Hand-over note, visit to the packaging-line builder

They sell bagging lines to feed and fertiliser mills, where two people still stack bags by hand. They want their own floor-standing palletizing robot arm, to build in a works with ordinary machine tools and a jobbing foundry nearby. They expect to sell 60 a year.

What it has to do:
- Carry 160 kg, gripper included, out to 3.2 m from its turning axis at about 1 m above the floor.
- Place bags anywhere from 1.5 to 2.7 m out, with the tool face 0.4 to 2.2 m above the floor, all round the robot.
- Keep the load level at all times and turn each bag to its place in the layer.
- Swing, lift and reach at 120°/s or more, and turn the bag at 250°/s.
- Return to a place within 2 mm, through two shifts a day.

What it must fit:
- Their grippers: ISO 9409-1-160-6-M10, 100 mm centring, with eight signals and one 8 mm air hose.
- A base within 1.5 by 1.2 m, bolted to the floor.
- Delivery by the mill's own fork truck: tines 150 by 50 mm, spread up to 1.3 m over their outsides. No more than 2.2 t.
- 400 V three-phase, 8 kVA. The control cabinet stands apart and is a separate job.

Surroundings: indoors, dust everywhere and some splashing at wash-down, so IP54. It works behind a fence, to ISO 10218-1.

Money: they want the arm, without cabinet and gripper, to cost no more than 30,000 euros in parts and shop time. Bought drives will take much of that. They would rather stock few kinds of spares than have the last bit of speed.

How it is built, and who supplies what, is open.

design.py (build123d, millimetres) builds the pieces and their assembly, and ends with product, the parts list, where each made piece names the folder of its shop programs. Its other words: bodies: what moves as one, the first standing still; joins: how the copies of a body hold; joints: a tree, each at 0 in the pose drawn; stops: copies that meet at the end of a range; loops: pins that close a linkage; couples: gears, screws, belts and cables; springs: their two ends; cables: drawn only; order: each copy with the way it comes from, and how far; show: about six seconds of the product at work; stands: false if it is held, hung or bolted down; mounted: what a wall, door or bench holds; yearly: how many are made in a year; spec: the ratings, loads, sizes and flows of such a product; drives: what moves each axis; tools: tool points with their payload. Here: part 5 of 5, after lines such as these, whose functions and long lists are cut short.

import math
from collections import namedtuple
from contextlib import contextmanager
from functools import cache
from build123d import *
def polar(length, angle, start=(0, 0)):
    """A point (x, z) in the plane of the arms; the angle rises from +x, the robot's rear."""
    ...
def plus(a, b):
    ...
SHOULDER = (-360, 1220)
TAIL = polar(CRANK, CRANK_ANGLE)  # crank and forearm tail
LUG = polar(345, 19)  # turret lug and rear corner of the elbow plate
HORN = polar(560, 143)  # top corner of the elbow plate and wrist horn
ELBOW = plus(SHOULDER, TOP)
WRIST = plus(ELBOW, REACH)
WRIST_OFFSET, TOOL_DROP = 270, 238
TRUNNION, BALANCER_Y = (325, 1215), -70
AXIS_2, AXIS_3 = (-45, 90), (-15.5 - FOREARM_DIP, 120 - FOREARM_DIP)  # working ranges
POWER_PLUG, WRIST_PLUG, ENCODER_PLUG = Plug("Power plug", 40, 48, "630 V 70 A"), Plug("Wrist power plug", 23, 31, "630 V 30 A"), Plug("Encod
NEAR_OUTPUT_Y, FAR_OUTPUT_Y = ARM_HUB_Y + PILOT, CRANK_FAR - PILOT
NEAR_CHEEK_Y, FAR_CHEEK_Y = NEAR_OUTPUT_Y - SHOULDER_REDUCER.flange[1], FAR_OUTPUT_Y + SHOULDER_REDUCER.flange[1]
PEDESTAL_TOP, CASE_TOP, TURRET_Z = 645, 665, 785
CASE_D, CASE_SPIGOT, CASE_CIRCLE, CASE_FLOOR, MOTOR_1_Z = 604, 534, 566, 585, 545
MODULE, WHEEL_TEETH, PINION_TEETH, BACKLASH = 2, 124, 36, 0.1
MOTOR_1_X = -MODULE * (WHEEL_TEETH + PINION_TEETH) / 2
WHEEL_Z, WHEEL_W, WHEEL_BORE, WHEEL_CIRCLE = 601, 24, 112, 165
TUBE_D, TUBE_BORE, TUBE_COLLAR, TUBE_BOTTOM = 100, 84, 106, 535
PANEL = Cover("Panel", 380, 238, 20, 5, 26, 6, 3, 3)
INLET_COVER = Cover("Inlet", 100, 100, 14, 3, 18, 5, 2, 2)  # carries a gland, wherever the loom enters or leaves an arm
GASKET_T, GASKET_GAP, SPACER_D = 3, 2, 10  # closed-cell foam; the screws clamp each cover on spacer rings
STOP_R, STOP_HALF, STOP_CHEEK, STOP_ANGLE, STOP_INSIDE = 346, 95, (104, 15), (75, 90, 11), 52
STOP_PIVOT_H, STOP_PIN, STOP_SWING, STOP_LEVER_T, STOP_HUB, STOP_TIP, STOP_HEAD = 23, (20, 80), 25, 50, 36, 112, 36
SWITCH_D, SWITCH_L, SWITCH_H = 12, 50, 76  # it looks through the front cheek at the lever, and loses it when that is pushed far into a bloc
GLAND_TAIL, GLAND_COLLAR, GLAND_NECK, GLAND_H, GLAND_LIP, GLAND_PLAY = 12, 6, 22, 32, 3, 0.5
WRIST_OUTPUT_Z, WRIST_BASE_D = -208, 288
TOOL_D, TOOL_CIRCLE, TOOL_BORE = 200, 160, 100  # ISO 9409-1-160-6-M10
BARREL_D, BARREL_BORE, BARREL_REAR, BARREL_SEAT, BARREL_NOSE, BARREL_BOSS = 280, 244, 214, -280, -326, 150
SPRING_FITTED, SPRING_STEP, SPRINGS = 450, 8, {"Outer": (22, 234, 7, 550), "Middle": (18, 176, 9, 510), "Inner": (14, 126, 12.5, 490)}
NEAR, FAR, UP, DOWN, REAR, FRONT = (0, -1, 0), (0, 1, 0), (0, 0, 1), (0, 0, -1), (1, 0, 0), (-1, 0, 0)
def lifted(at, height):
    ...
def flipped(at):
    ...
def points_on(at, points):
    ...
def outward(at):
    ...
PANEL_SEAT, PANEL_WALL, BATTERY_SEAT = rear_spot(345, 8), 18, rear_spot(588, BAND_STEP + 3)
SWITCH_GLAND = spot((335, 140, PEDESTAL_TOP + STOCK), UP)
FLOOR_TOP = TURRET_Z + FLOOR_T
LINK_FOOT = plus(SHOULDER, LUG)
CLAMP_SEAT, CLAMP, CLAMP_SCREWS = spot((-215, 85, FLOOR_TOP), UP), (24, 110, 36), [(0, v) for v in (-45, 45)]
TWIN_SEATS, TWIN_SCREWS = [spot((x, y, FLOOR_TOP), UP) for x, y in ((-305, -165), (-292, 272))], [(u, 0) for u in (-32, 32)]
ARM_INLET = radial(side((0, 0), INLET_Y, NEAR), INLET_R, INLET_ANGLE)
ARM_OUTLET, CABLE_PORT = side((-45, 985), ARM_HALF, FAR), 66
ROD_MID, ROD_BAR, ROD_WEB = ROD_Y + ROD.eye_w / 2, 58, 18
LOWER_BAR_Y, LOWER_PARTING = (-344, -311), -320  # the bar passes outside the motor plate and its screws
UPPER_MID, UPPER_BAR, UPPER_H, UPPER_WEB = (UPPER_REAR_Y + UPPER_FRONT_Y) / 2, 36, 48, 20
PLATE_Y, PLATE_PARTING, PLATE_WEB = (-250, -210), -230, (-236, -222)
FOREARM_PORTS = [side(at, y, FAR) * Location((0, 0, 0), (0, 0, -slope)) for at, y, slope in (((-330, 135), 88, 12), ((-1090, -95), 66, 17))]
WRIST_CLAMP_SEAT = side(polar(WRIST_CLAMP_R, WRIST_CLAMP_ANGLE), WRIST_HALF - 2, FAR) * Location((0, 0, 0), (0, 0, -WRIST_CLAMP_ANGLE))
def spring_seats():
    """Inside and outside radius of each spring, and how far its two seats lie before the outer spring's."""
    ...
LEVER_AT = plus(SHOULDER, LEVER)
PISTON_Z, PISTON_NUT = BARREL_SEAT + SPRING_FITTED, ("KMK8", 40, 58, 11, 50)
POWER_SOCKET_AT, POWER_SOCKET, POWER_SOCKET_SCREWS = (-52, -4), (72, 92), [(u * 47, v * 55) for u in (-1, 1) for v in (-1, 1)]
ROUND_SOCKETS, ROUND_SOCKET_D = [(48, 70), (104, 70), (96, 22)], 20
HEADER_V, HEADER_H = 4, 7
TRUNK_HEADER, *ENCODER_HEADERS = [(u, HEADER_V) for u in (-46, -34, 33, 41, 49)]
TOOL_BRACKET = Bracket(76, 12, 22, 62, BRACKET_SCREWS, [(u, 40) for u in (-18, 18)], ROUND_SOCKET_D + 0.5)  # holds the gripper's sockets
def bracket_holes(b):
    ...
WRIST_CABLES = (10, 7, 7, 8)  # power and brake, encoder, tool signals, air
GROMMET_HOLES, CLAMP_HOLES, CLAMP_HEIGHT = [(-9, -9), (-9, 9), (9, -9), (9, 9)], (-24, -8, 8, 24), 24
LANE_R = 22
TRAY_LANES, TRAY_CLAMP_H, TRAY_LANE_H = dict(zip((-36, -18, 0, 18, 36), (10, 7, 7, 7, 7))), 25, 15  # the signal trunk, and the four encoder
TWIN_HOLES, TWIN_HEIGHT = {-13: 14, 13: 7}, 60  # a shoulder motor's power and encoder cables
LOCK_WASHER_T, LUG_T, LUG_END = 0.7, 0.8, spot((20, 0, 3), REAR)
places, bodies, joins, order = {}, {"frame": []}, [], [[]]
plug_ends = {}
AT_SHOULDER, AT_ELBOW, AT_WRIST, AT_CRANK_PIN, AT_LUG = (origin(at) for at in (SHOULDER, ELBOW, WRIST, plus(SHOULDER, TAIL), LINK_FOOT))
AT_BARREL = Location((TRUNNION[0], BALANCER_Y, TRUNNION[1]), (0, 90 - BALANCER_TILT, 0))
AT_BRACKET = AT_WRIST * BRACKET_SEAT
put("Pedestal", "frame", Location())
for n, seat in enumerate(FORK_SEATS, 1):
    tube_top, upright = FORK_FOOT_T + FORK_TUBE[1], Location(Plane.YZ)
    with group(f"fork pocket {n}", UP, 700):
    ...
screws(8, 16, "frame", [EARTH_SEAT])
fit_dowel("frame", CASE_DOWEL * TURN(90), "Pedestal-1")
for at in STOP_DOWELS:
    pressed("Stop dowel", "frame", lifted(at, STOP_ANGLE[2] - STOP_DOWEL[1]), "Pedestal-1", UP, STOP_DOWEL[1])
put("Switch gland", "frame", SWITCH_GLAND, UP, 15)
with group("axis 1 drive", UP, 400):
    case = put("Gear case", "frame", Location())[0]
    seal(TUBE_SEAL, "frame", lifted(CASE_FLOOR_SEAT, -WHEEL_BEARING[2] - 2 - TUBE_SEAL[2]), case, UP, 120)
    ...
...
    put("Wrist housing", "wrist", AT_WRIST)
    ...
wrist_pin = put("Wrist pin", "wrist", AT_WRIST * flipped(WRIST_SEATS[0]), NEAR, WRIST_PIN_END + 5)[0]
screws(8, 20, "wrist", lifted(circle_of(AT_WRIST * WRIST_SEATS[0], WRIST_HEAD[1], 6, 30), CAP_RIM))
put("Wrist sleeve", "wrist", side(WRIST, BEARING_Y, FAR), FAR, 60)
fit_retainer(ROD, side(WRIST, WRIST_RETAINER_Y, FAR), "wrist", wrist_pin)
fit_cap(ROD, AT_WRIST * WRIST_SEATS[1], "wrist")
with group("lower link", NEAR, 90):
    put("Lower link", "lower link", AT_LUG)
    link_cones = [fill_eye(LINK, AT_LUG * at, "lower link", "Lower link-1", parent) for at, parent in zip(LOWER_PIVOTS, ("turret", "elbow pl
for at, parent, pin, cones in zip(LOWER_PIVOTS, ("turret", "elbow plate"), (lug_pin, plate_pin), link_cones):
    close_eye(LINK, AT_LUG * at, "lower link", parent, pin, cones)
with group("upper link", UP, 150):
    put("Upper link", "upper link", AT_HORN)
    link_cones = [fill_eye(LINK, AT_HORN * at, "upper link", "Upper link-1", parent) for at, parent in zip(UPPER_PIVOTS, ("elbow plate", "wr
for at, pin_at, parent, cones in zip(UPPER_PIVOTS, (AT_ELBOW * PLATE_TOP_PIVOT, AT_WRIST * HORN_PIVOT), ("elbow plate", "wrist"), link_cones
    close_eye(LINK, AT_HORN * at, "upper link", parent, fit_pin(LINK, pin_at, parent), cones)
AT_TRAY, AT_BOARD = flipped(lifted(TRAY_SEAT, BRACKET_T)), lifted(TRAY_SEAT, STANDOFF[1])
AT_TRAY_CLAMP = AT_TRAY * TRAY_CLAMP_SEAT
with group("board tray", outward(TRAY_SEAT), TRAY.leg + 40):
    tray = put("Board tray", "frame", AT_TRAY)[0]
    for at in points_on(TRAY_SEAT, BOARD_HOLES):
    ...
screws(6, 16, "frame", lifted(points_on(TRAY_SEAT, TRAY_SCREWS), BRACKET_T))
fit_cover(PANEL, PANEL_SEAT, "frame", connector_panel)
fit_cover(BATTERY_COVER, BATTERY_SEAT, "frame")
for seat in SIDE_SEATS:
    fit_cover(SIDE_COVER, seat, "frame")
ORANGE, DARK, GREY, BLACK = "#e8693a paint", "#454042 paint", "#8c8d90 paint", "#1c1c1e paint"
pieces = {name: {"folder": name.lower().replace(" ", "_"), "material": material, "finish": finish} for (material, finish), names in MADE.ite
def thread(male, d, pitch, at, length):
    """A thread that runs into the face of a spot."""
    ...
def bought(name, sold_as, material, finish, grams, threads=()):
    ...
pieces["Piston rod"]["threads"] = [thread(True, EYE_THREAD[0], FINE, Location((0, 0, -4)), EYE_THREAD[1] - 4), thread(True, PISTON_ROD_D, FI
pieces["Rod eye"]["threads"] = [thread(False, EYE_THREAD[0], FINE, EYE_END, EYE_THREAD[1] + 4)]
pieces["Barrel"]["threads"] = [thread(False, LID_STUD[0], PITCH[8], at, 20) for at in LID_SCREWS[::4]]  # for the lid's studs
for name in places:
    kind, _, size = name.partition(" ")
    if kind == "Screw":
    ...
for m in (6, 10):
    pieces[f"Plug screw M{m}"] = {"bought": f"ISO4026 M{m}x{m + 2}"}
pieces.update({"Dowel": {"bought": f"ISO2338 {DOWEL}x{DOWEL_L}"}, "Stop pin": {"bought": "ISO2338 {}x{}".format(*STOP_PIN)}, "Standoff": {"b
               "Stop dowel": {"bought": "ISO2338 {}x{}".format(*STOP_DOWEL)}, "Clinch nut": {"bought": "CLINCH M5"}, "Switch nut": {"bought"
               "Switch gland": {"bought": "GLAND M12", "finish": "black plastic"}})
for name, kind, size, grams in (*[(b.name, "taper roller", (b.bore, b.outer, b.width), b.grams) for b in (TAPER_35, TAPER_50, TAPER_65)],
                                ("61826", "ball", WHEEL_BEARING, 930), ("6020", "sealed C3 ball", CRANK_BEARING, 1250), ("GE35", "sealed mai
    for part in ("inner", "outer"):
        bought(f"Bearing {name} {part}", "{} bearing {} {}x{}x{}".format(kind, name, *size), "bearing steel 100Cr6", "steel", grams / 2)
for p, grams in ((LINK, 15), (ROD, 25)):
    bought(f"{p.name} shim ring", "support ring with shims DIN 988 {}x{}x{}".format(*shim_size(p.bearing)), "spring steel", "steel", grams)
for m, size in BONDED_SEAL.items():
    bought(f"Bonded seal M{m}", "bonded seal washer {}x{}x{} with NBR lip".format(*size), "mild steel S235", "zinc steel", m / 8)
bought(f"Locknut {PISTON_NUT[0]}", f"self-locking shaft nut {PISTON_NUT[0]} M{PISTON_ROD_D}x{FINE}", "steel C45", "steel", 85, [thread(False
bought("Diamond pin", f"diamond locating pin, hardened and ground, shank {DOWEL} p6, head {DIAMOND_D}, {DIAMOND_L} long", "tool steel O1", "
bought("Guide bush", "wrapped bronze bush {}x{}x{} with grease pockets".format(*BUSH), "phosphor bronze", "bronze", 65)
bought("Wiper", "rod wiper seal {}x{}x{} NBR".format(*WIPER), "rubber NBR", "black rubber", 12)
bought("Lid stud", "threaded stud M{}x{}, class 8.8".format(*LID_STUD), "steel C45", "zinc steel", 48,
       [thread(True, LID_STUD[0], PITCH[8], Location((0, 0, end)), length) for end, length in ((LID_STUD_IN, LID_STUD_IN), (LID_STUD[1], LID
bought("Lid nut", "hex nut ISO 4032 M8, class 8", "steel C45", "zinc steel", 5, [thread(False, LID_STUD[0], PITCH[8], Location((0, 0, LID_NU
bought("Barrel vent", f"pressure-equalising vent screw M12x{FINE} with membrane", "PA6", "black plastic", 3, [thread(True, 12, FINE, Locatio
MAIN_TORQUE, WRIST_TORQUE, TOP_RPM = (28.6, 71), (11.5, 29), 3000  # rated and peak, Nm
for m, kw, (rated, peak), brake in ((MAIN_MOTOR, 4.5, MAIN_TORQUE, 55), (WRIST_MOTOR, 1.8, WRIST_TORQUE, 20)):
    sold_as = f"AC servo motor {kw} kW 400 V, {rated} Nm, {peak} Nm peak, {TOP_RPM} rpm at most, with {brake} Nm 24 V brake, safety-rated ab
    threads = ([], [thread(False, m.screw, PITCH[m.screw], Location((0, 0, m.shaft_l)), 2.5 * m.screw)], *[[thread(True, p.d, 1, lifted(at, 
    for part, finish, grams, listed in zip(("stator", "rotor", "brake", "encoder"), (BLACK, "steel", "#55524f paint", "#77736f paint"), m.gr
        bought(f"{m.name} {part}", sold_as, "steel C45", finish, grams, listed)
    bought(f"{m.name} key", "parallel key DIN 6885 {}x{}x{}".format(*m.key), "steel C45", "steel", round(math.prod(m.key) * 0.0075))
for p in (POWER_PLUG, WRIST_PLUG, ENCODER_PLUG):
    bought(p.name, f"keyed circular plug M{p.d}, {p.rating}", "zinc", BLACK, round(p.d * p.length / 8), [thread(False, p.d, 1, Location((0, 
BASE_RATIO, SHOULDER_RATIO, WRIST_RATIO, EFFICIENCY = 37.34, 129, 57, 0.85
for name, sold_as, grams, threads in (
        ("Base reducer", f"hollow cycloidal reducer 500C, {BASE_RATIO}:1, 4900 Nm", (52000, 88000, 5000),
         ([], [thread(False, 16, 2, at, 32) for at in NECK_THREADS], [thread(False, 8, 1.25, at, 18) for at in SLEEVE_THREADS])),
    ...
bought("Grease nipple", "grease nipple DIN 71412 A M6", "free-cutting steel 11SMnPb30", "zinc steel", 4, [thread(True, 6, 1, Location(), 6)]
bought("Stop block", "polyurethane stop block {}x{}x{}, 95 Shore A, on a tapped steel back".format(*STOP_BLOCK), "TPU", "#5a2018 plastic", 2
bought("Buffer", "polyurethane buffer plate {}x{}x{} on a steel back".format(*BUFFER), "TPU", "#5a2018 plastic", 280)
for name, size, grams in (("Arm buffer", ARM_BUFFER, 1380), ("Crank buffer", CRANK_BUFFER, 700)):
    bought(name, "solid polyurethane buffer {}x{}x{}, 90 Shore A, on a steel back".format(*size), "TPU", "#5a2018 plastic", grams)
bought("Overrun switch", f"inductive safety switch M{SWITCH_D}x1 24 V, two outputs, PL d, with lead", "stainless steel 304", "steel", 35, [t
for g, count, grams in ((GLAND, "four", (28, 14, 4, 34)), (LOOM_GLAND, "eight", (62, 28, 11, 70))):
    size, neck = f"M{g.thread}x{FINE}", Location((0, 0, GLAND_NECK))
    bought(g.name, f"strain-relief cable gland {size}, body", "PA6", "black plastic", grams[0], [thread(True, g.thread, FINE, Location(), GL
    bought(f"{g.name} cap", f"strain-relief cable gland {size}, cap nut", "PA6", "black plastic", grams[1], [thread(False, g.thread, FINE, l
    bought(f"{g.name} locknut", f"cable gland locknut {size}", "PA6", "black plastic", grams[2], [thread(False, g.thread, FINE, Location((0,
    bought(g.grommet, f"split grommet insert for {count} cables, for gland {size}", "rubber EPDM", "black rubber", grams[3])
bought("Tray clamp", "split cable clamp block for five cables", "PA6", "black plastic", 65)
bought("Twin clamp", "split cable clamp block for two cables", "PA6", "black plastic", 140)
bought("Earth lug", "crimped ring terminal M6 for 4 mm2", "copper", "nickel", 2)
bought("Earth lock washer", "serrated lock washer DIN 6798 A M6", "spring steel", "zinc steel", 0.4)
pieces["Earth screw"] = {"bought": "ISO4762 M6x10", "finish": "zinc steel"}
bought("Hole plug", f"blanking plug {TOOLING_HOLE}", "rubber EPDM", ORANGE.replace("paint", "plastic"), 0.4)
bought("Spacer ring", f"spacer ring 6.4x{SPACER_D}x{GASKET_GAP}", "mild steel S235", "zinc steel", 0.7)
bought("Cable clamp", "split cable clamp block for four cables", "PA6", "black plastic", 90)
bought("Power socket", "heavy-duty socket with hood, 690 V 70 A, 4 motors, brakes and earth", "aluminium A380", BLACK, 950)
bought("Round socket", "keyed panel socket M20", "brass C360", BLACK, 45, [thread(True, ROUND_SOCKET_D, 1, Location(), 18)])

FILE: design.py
bought("Air coupling", "bulkhead air coupling M20 for 8 mm hose, 10 bar", "brass C360", BLACK, 40, [thread(True, ROUND_SOCKET_D, 1, Location(), 18)])
bought("Socket nut", "socket locknut M20x1", "brass C360", "nickel", 6, [thread(False, ROUND_SOCKET_D, 1, Location((0, 0, 4)), 4)])


def hinge(name, on, moves, at, y=0, axis=NEAR, **more):
    return {"name": name, "type": "hinge", "on": on, "moves": moves, "at": [at[0], y, at[1]], "axis": list(axis), **more}


def loop(a, b, at, y):
    return {"between": [a, b], "at": [at[0], y, at[1]], "axis": list(NEAR)}


def drive(axis, motor, torque, peak, ratio):
    return {"joint": f"axis {axis}", "by": motor[:2], "rated": round(torque * ratio * EFFICIENCY, -1), "peak": round(peak * ratio * EFFICIENCY, -1), "speed": int(TOP_RPM * 6 / ratio), "brake": True}


def unit(follows, axis, ratio, reducer, gear):
    return {"follows": follows, "drive": f"axis {axis}", "ratio": ratio, "between": [gear, reducer[1]], "unit": True}


AXIS_4, TOOL_POINT = plus(WRIST, (-WRIST_OFFSET, WRIST_OUTPUT_Z)), [WRIST[0] - WRIST_OFFSET, 0, WRIST[1] - TOOL_DROP]
SPRING_ENDS = [[list(lifted(AT_BARREL, end - z).position) for end in (BARREL_SEAT, PISTON_Z)] for *_, z in spring_seats()]


def way_point(body, point, way):
    return [body, [round(v, 2) for v in point], [round(v, 3) for v in Vector(way).normalized()]]


def leaving(body, at):
    return way_point(body, at.position, outward(at))


def entering(body, at):
    return way_point(body, at.position, -outward(at))


def cable(d, *through, finish="black rubber"):
    return {"d": d, "finish": finish, "through": list(through)}


def behind_panel(at, depth):
    return flipped(lifted(points_on(PANEL_SEAT, [at])[0], GASKET_GAP + PANEL.t - depth))

def from_board(n):
    """From plug n on the backup board's back, through the tray's clamp and down. The bow below it lets the tray be drawn out of its window."""
    plug_at, u = flipped(AT_BOARD * Location((*[TRUNK_HEADER, *ENCODER_HEADERS][n], -HEADER_H))), list(TRAY_LANES)[n]
    lane = [(AT_TRAY_CLAMP * Location((u, v, TRAY_LANE_H))).position for v in (-16, 16)]
    return [leaving("frame", plug_at), *[way_point("frame", at, outward(plug_at)) for at in lane], way_point("frame", (292, u, 520), DOWN), way_point("frame", (372, u, 440), DOWN)]


def from_panel(at):
    return [leaving("frame", at)]


def backward(points):
    return [[body, at, [-v for v in way]] for body, at, way in points[::-1]]


def power_pin(axis):
    return from_panel(behind_panel(plus(POWER_SOCKET_AT, polar(22, 45 + 90 * axis)), 22))


def to_tube(start, angle):
    """From the pedestal's back up through axis 1, in the lane at that angle."""
    (x, y), at = polar(LANE_R, angle), LOOM_AT.position
    held = [way_point("frame", (u, y, at.Z + x), FRONT) for u in (at.X + GLAND_H + 4, x + 130)]
    return [*start, *held, way_point("frame", (x, y, TUBE_BOTTOM - 25), UP), way_point("turret", (x, y, FLOOR_TOP + 12), UP)]


def to_base_motor(start, p):
    end = plug_ends[1, p]
    z = end.position.Z
    return [*start, way_point("frame", (250, 110, z), (-1, 0.6, 0)), way_point("frame", (MOTOR_1_X + 100, 235, z), FRONT), entering("frame", end)]


def to_shoulder_motor(axis, p):
    """Through its clamp and the front window of a cheek, and up to the plug."""
    end, way, outside = plug_ends[axis, p], (NEAR, FAR)[axis - 2], (NEAR_CHEEK_Y, FAR_CHEEK_Y)[axis - 2]
    x, y, z = TWIN_SEATS[axis - 2].position + Vector(list(TWIN_HOLES)[p is ENCODER_PLUG], 0, TWIN_HEIGHT)
    branch = (((x + 195, -45, 925), (-1, -0.3, 0)), ((x + 220, 145, 935), (-1, 0.8, 0)))[axis - 2]
    return [way_point("turret", *branch), way_point("turret", (x, y - way[1] * 20, z), way),
            way_point("turret", (x, outside + way[1] * 20, z), way), entering("turret", end)]


def through_clamp(body, at, n, way):
    """Lane n on both sides of a clamp, which it passes along way times its x."""
    return [way_point(body, (at * Location((way * x, CLAMP_HOLES[n], CLAMP_HEIGHT))).position, Plane(at).x_dir * way) for x in (-20, 20)]


def to_wrist(n):
    """Lane n of the loom. Its loops at shoulder, elbow and wrist are each held at both ends, by a clamp or a gland. The shoulder loop lies in an S, and is long enough for the arm on its front buffer."""
    (u, v), y = GROMMET_HOLES[n], CLAMP_SEAT.position.Y + CLAMP_HOLES[n]
    lane = Vector(u, u * v / 12, -v)
    along_ = lambda body, base, point, way: way_point(body, base.position + Vector(point) + lane, way)
    gland_ends = lambda base, seat: [base * seat * Location((u, v, GASKET_GAP + INLET_COVER.t + z)) for z in (GLAND_H + 4, -GLAND_TAIL - 4)]
    into = lambda body, base, seat: [entering(body, at) for at in gland_ends(base, seat)]
    return [way_point("turret", (-75, y - 30, 895), (-1, 0.6, 0)), *through_clamp("turret", CLAMP_SEAT, n, -1),
            *[way_point("turret", (x, y, z), way) for x, z, way in ((-320, 905, UP), (-265, 958, REAR), (-105, 940, REAR), (-48, 998, UP), (-105, 1056, FRONT))],
            *into("lower arm", AT_SHOULDER, ARM_INLET), along_("lower arm", AT_SHOULDER, (-45, 50, 240), UP), along_("lower arm", AT_SHOULDER, (-45, 60, 880), (0, 0.1, 1)),
            *backward(into("lower arm", AT_SHOULDER, ARM_OUTLET)), along_("lower arm", AT_ELBOW, (-25, 305, -130), UP), along_("forearm", AT_ELBOW, (-180, 265, 125), (-1, -0.3, 0.2)),
            *into("forearm", AT_ELBOW, FOREARM_PORTS[0]), along_("forearm", AT_ELBOW, (-430, -10, 112), (-1, 0, -0.3)), along_("forearm", AT_ELBOW, (-1010, -22, -70), (-1, 0, -0.3)),
            *backward(into("forearm", AT_ELBOW, FOREARM_PORTS[1])),
            along_("forearm", AT_WRIST, (170, 235, 60), (-1, 0.15, -0.35)), *through_clamp("wrist", AT_WRIST * WRIST_CLAMP_SEAT, n, 1)]


# Electrics. The cabinet stands apart; its cables end at the connector panel.
# - 400 V three-phase, 8 kVA, feeds a 560 V link behind a 20 A breaker, a choke and two safety contactors. The controller caps the drives' draw together at 6.8 kW. Three 45 A drives (motors 1 to 3: 15 A, 40 A for 3 s) and one
#   of 20 A (motor 4: 6.5 A, 17 A for 3 s) reach the power socket, then each motor's power plug by 4 x 2.5 mm2 (motor 4: 4 x 1 mm2) shielded cable with its earth core.
#   The socket and the plugs of motors 1 to 3 bear 70 A, the plug of motor 4 bears 30 A.
# - The power socket's earth is bonded to the gear case by a lead of its own, and the site's protective conductor goes under the screw on the far ledge.
# - 24 V, 6 A from the cabinet: four brake outputs of 1.2 A, on a 2 x 1 mm2 pair in each power cable. Without it the brakes' springs close.
#   A second pair takes each winding's thermal protector to its drive.
# - 5 V, 1 A from the drives: the four absolute encoders, each with its serial pair, from the first round socket over the backup board to the encoder plugs.
# - 4.5 V, 0.2 mA from three cells on the backup board, behind a 100 ohm resistor and a diode, keeps the encoders' turn counts while the robot is off.
#   While the cells are changed, a 0.22 F capacitor takes over: for 14 minutes, even after spent ones.
# - 24 V, 2 A and eight signals for the gripper pass from the second round socket to the wrist, and so does 6 bar air.
# - Stop buttons on cabinet and pendant, the gate and the enabling switch lie in two channels of a safety relay, which opens the contactors and the brake outputs.
#   The robot works behind a fence, so its links have no guards.
# - The ranges are limited by a safe monitor in the cabinet (ISO 10218-1 5.12.3, PL d), which reads the four safety-rated encoders apart from the controller and acts on
#   the same relay. Towards each end of axes 1 to 3 it allows only the speed from which the brakes alone come down to 20 degrees a second at the stop: on axis 1, full speed
#   up to 85 degrees before it. The stops take that rest, and the drives' peak torque while an axis is not yet mastered.
# - 24 V, 30 mA: the overrun switch at the swinging stop, by two pairs in the power socket, to a two-channel input of the relay. It needs no encoder and no software.
PANEL_ENDS = [from_panel(behind_panel(at, 18)) for at in ROUND_SOCKETS]
GRIPPER_ENDS = [flipped(lifted(AT_BRACKET * at, -18)) for at in bracket_holes(TOOL_BRACKET)]
cables = [
    cable(TRAY_LANES[-36], *PANEL_ENDS[0], way_point("frame", (350, -10, 440), (-1, -0.6, 0.4)), *backward(from_board(0)[:-1])),
    cable(14, *to_base_motor(power_pin(1), POWER_PLUG)),
    cable(7, *to_base_motor(from_board(1), ENCODER_PLUG)),
    cable(14, *to_tube(power_pin(2), 225), *to_shoulder_motor(2, POWER_PLUG)),
    cable(7, *to_tube(from_board(2), 270), *to_shoulder_motor(2, ENCODER_PLUG)),
    cable(14, *to_tube(power_pin(3), 135), *to_shoulder_motor(3, POWER_PLUG)),
    cable(7, *to_tube(from_board(3), 90), *to_shoulder_motor(3, ENCODER_PLUG)),
    cable(WRIST_CABLES[0], *to_tube(power_pin(4), 180), *to_wrist(0), entering("wrist", plug_ends[4, WRIST_PLUG])),
    cable(WRIST_CABLES[1], *to_tube(from_board(4), 315), *to_wrist(1), entering("wrist", plug_ends[4, ENCODER_PLUG])),
    cable(WRIST_CABLES[2], *to_tube(PANEL_ENDS[1], 0), *to_wrist(2), entering("wrist", GRIPPER_ENDS[0])),
    cable(WRIST_CABLES[3], *to_tube(PANEL_ENDS[2], 45), *to_wrist(3), entering("wrist", GRIPPER_ENDS[1]), finish="#24408e plastic"),  # air hose
    cable(5, leaving("frame", behind_panel(plus(POWER_SOCKET_AT, (0, 34)), 22)), way_point("frame", (300, -90, 470), (-1, -0.2, 1)),
          entering("frame", EARTH_LUG * LUG_END), finish="#7a9a1e plastic"),  # earth
    cable(5, leaving("frame", lifted(SWITCH_FACE, SWITCH_L)), way_point("frame", (244, 28, 721), FAR), way_point("frame", (300, 135, 708), (1, 0.3, 0)), entering("frame", lifted(SWITCH_GLAND, 26)),
          entering("frame", lifted(SWITCH_GLAND, -40)), entering("frame", behind_panel(plus(POWER_SOCKET_AT, (0, -34)), 22))),  # overrun switch
]

product = {
    "name": "Four-axis palletizing robot, 160 kg",
    "yearly": 60,
    "pieces": pieces,
    "bodies": bodies,
    "joins": joins,
    "joints": [
        hinge("axis 1", "frame", "turret", (0, TURRET_Z), axis=UP, range=[-180, 180]),
        # The controller keeps crank and lower arm 22 to 158 degrees apart. "after" names one place of the other axis at which the whole range is free
        hinge("axis 2", "turret", "lower arm", SHOULDER, NEAR_OUTPUT_Y, range=list(AXIS_2), after={"axis 3": 8}),
        hinge("axis 3", "turret", "crank", SHOULDER, FAR_OUTPUT_Y, range=list(AXIS_3), after={"axis 2": 59}),
        hinge("elbow", "lower arm", "forearm", ELBOW),
        hinge("crank pin", "crank", "push rod", plus(SHOULDER, TAIL), ROD_MID),
        hinge("plate pivot", "lower arm", "elbow plate", ELBOW, PLATE_PARTING),
        hinge("lug pin", "turret", "lower link", LINK_FOOT, LOWER_PARTING),
        hinge("wrist pivot", "forearm", "wrist", WRIST),
        hinge("top pin", "elbow plate", "upper link", plus(ELBOW, HORN), UPPER_MID),
        hinge("axis 4", "wrist", "flange", AXIS_4, axis=UP, range=[-360, 360]),
        hinge("trunnions", "turret", "barrel", TRUNNION, BALANCER_Y),
        {"name": "balancer", "type": "slide", "on": "barrel", "moves": "piston", "at": list(lifted(AT_BARREL, BARREL_SEAT).position), "axis": list(-along), "range": [-6, 205]},
        hinge("centre gear", "frame", "centre gear", (0, WHEEL_Z), axis=UP),
        hinge("rotor 1", "frame", "rotor 1", (MOTOR_1_X, MOTOR_1_Z), axis=UP),
        hinge("rotor 2", "turret", "rotor 2", SHOULDER, NEAR_CHEEK_Y),
        hinge("rotor 3", "turret", "rotor 3", SHOULDER, FAR_CHEEK_Y),
        hinge("rotor 4", "wrist", "rotor 4", AXIS_4, axis=UP),
        # The turret's striker tips this lever over at the end of a half turn; it then lies on that block, past centre.
        hinge("swinging stop", "frame", "stop lever", (STOP_R, PEDESTAL_TOP + STOP_PIVOT_H), axis=REAR, range=[0, 2 * STOP_SWING], holds_by="load"),
    ],
    "loops": [loop("push rod", "forearm", plus(ELBOW, TAIL), ROD_MID), loop("lower link", "elbow plate", plus(ELBOW, LUG), LOWER_PARTING),
              loop("upper link", "wrist", plus(WRIST, HORN), UPPER_MID), loop("piston", "lower arm", LEVER_AT, BALANCER_Y)],
    "couples": [unit("centre gear", 1, -BASE_RATIO, REDUCER_1, REDUCER_1[2]), {"follows": "rotor 1", "drive": "centre gear", "ratio": -WHEEL_TEETH / PINION_TEETH, "between": ["Pinion-1", wheel]},
                *[unit(f"rotor {axis}", axis, SHOULDER_RATIO, reducer, motor[2]) for axis, (reducer, motor) in SHOULDER_DRIVES.items()], unit("rotor 4", 4, WRIST_RATIO, REDUCER_4, MOTOR_4[2])],
    "stops": [{"joint": "swinging stop", "at": at, "between": ["Stop lever-1", block]} for at, block in zip((2 * STOP_SWING, 0), STOP_BLOCKS)],
    "springs": [{"copy": f"{which} spring-1", "from": ["barrel", seat], "to": ["piston", end]} for which, (seat, end) in zip(SPRINGS, SPRING_ENDS)],
    # With 160 kg, axis 2 holds 2700 Nm at most: 5800 of weight at full lean, less the balancer. The links take the forearm's moment to axis 3, which holds 2300 Nm.
    "drives": [drive(1, MOTOR_1, *MAIN_TORQUE, BASE_RATIO * WHEEL_TEETH / PINION_TEETH), *[drive(axis, SHOULDER_DRIVES[axis][1], *MAIN_TORQUE, SHOULDER_RATIO) for axis in (2, 3)],
               drive(4, MOTOR_4, *WRIST_TORQUE, WRIST_RATIO)],
    "tools": [{"on": "Tool flange-1", "at": TOOL_POINT, "payload_kg": 160}],
    "cables": cables,
    "order": order[0],
    "show": [{"move": {"axis 2": 42, "axis 3": 42}, "seconds": 1.2}, {"move": {"axis 2": 5, "axis 3": -5}, "seconds": 1},
             {"move": {"axis 1": 100, "axis 4": 190}, "seconds": 1.5}, {"move": {"axis 2": 70, "axis 3": 35}, "seconds": 1.2},
             {"move": {"axis 2": 10, "axis 3": 5}, "seconds": 1}, {"move": {"axis 1": 0, "axis 2": 0, "axis 3": 0, "axis 4": 0}, "seconds": 1.5}],
    "stands": False,
    "mounted": ["Pedestal-1"],
    # IP54 holds for motors, plugs, gearing, pivots and the spring barrel. The pedestal is open to the floor; its covers keep splashes out
    "spec": {"grams": 1900000, "volts": 400, "watts": 8000, "ip": 54, "mates": [["Tool flange-1", f"PCD {TOOL_CIRCLE}"]]},
}
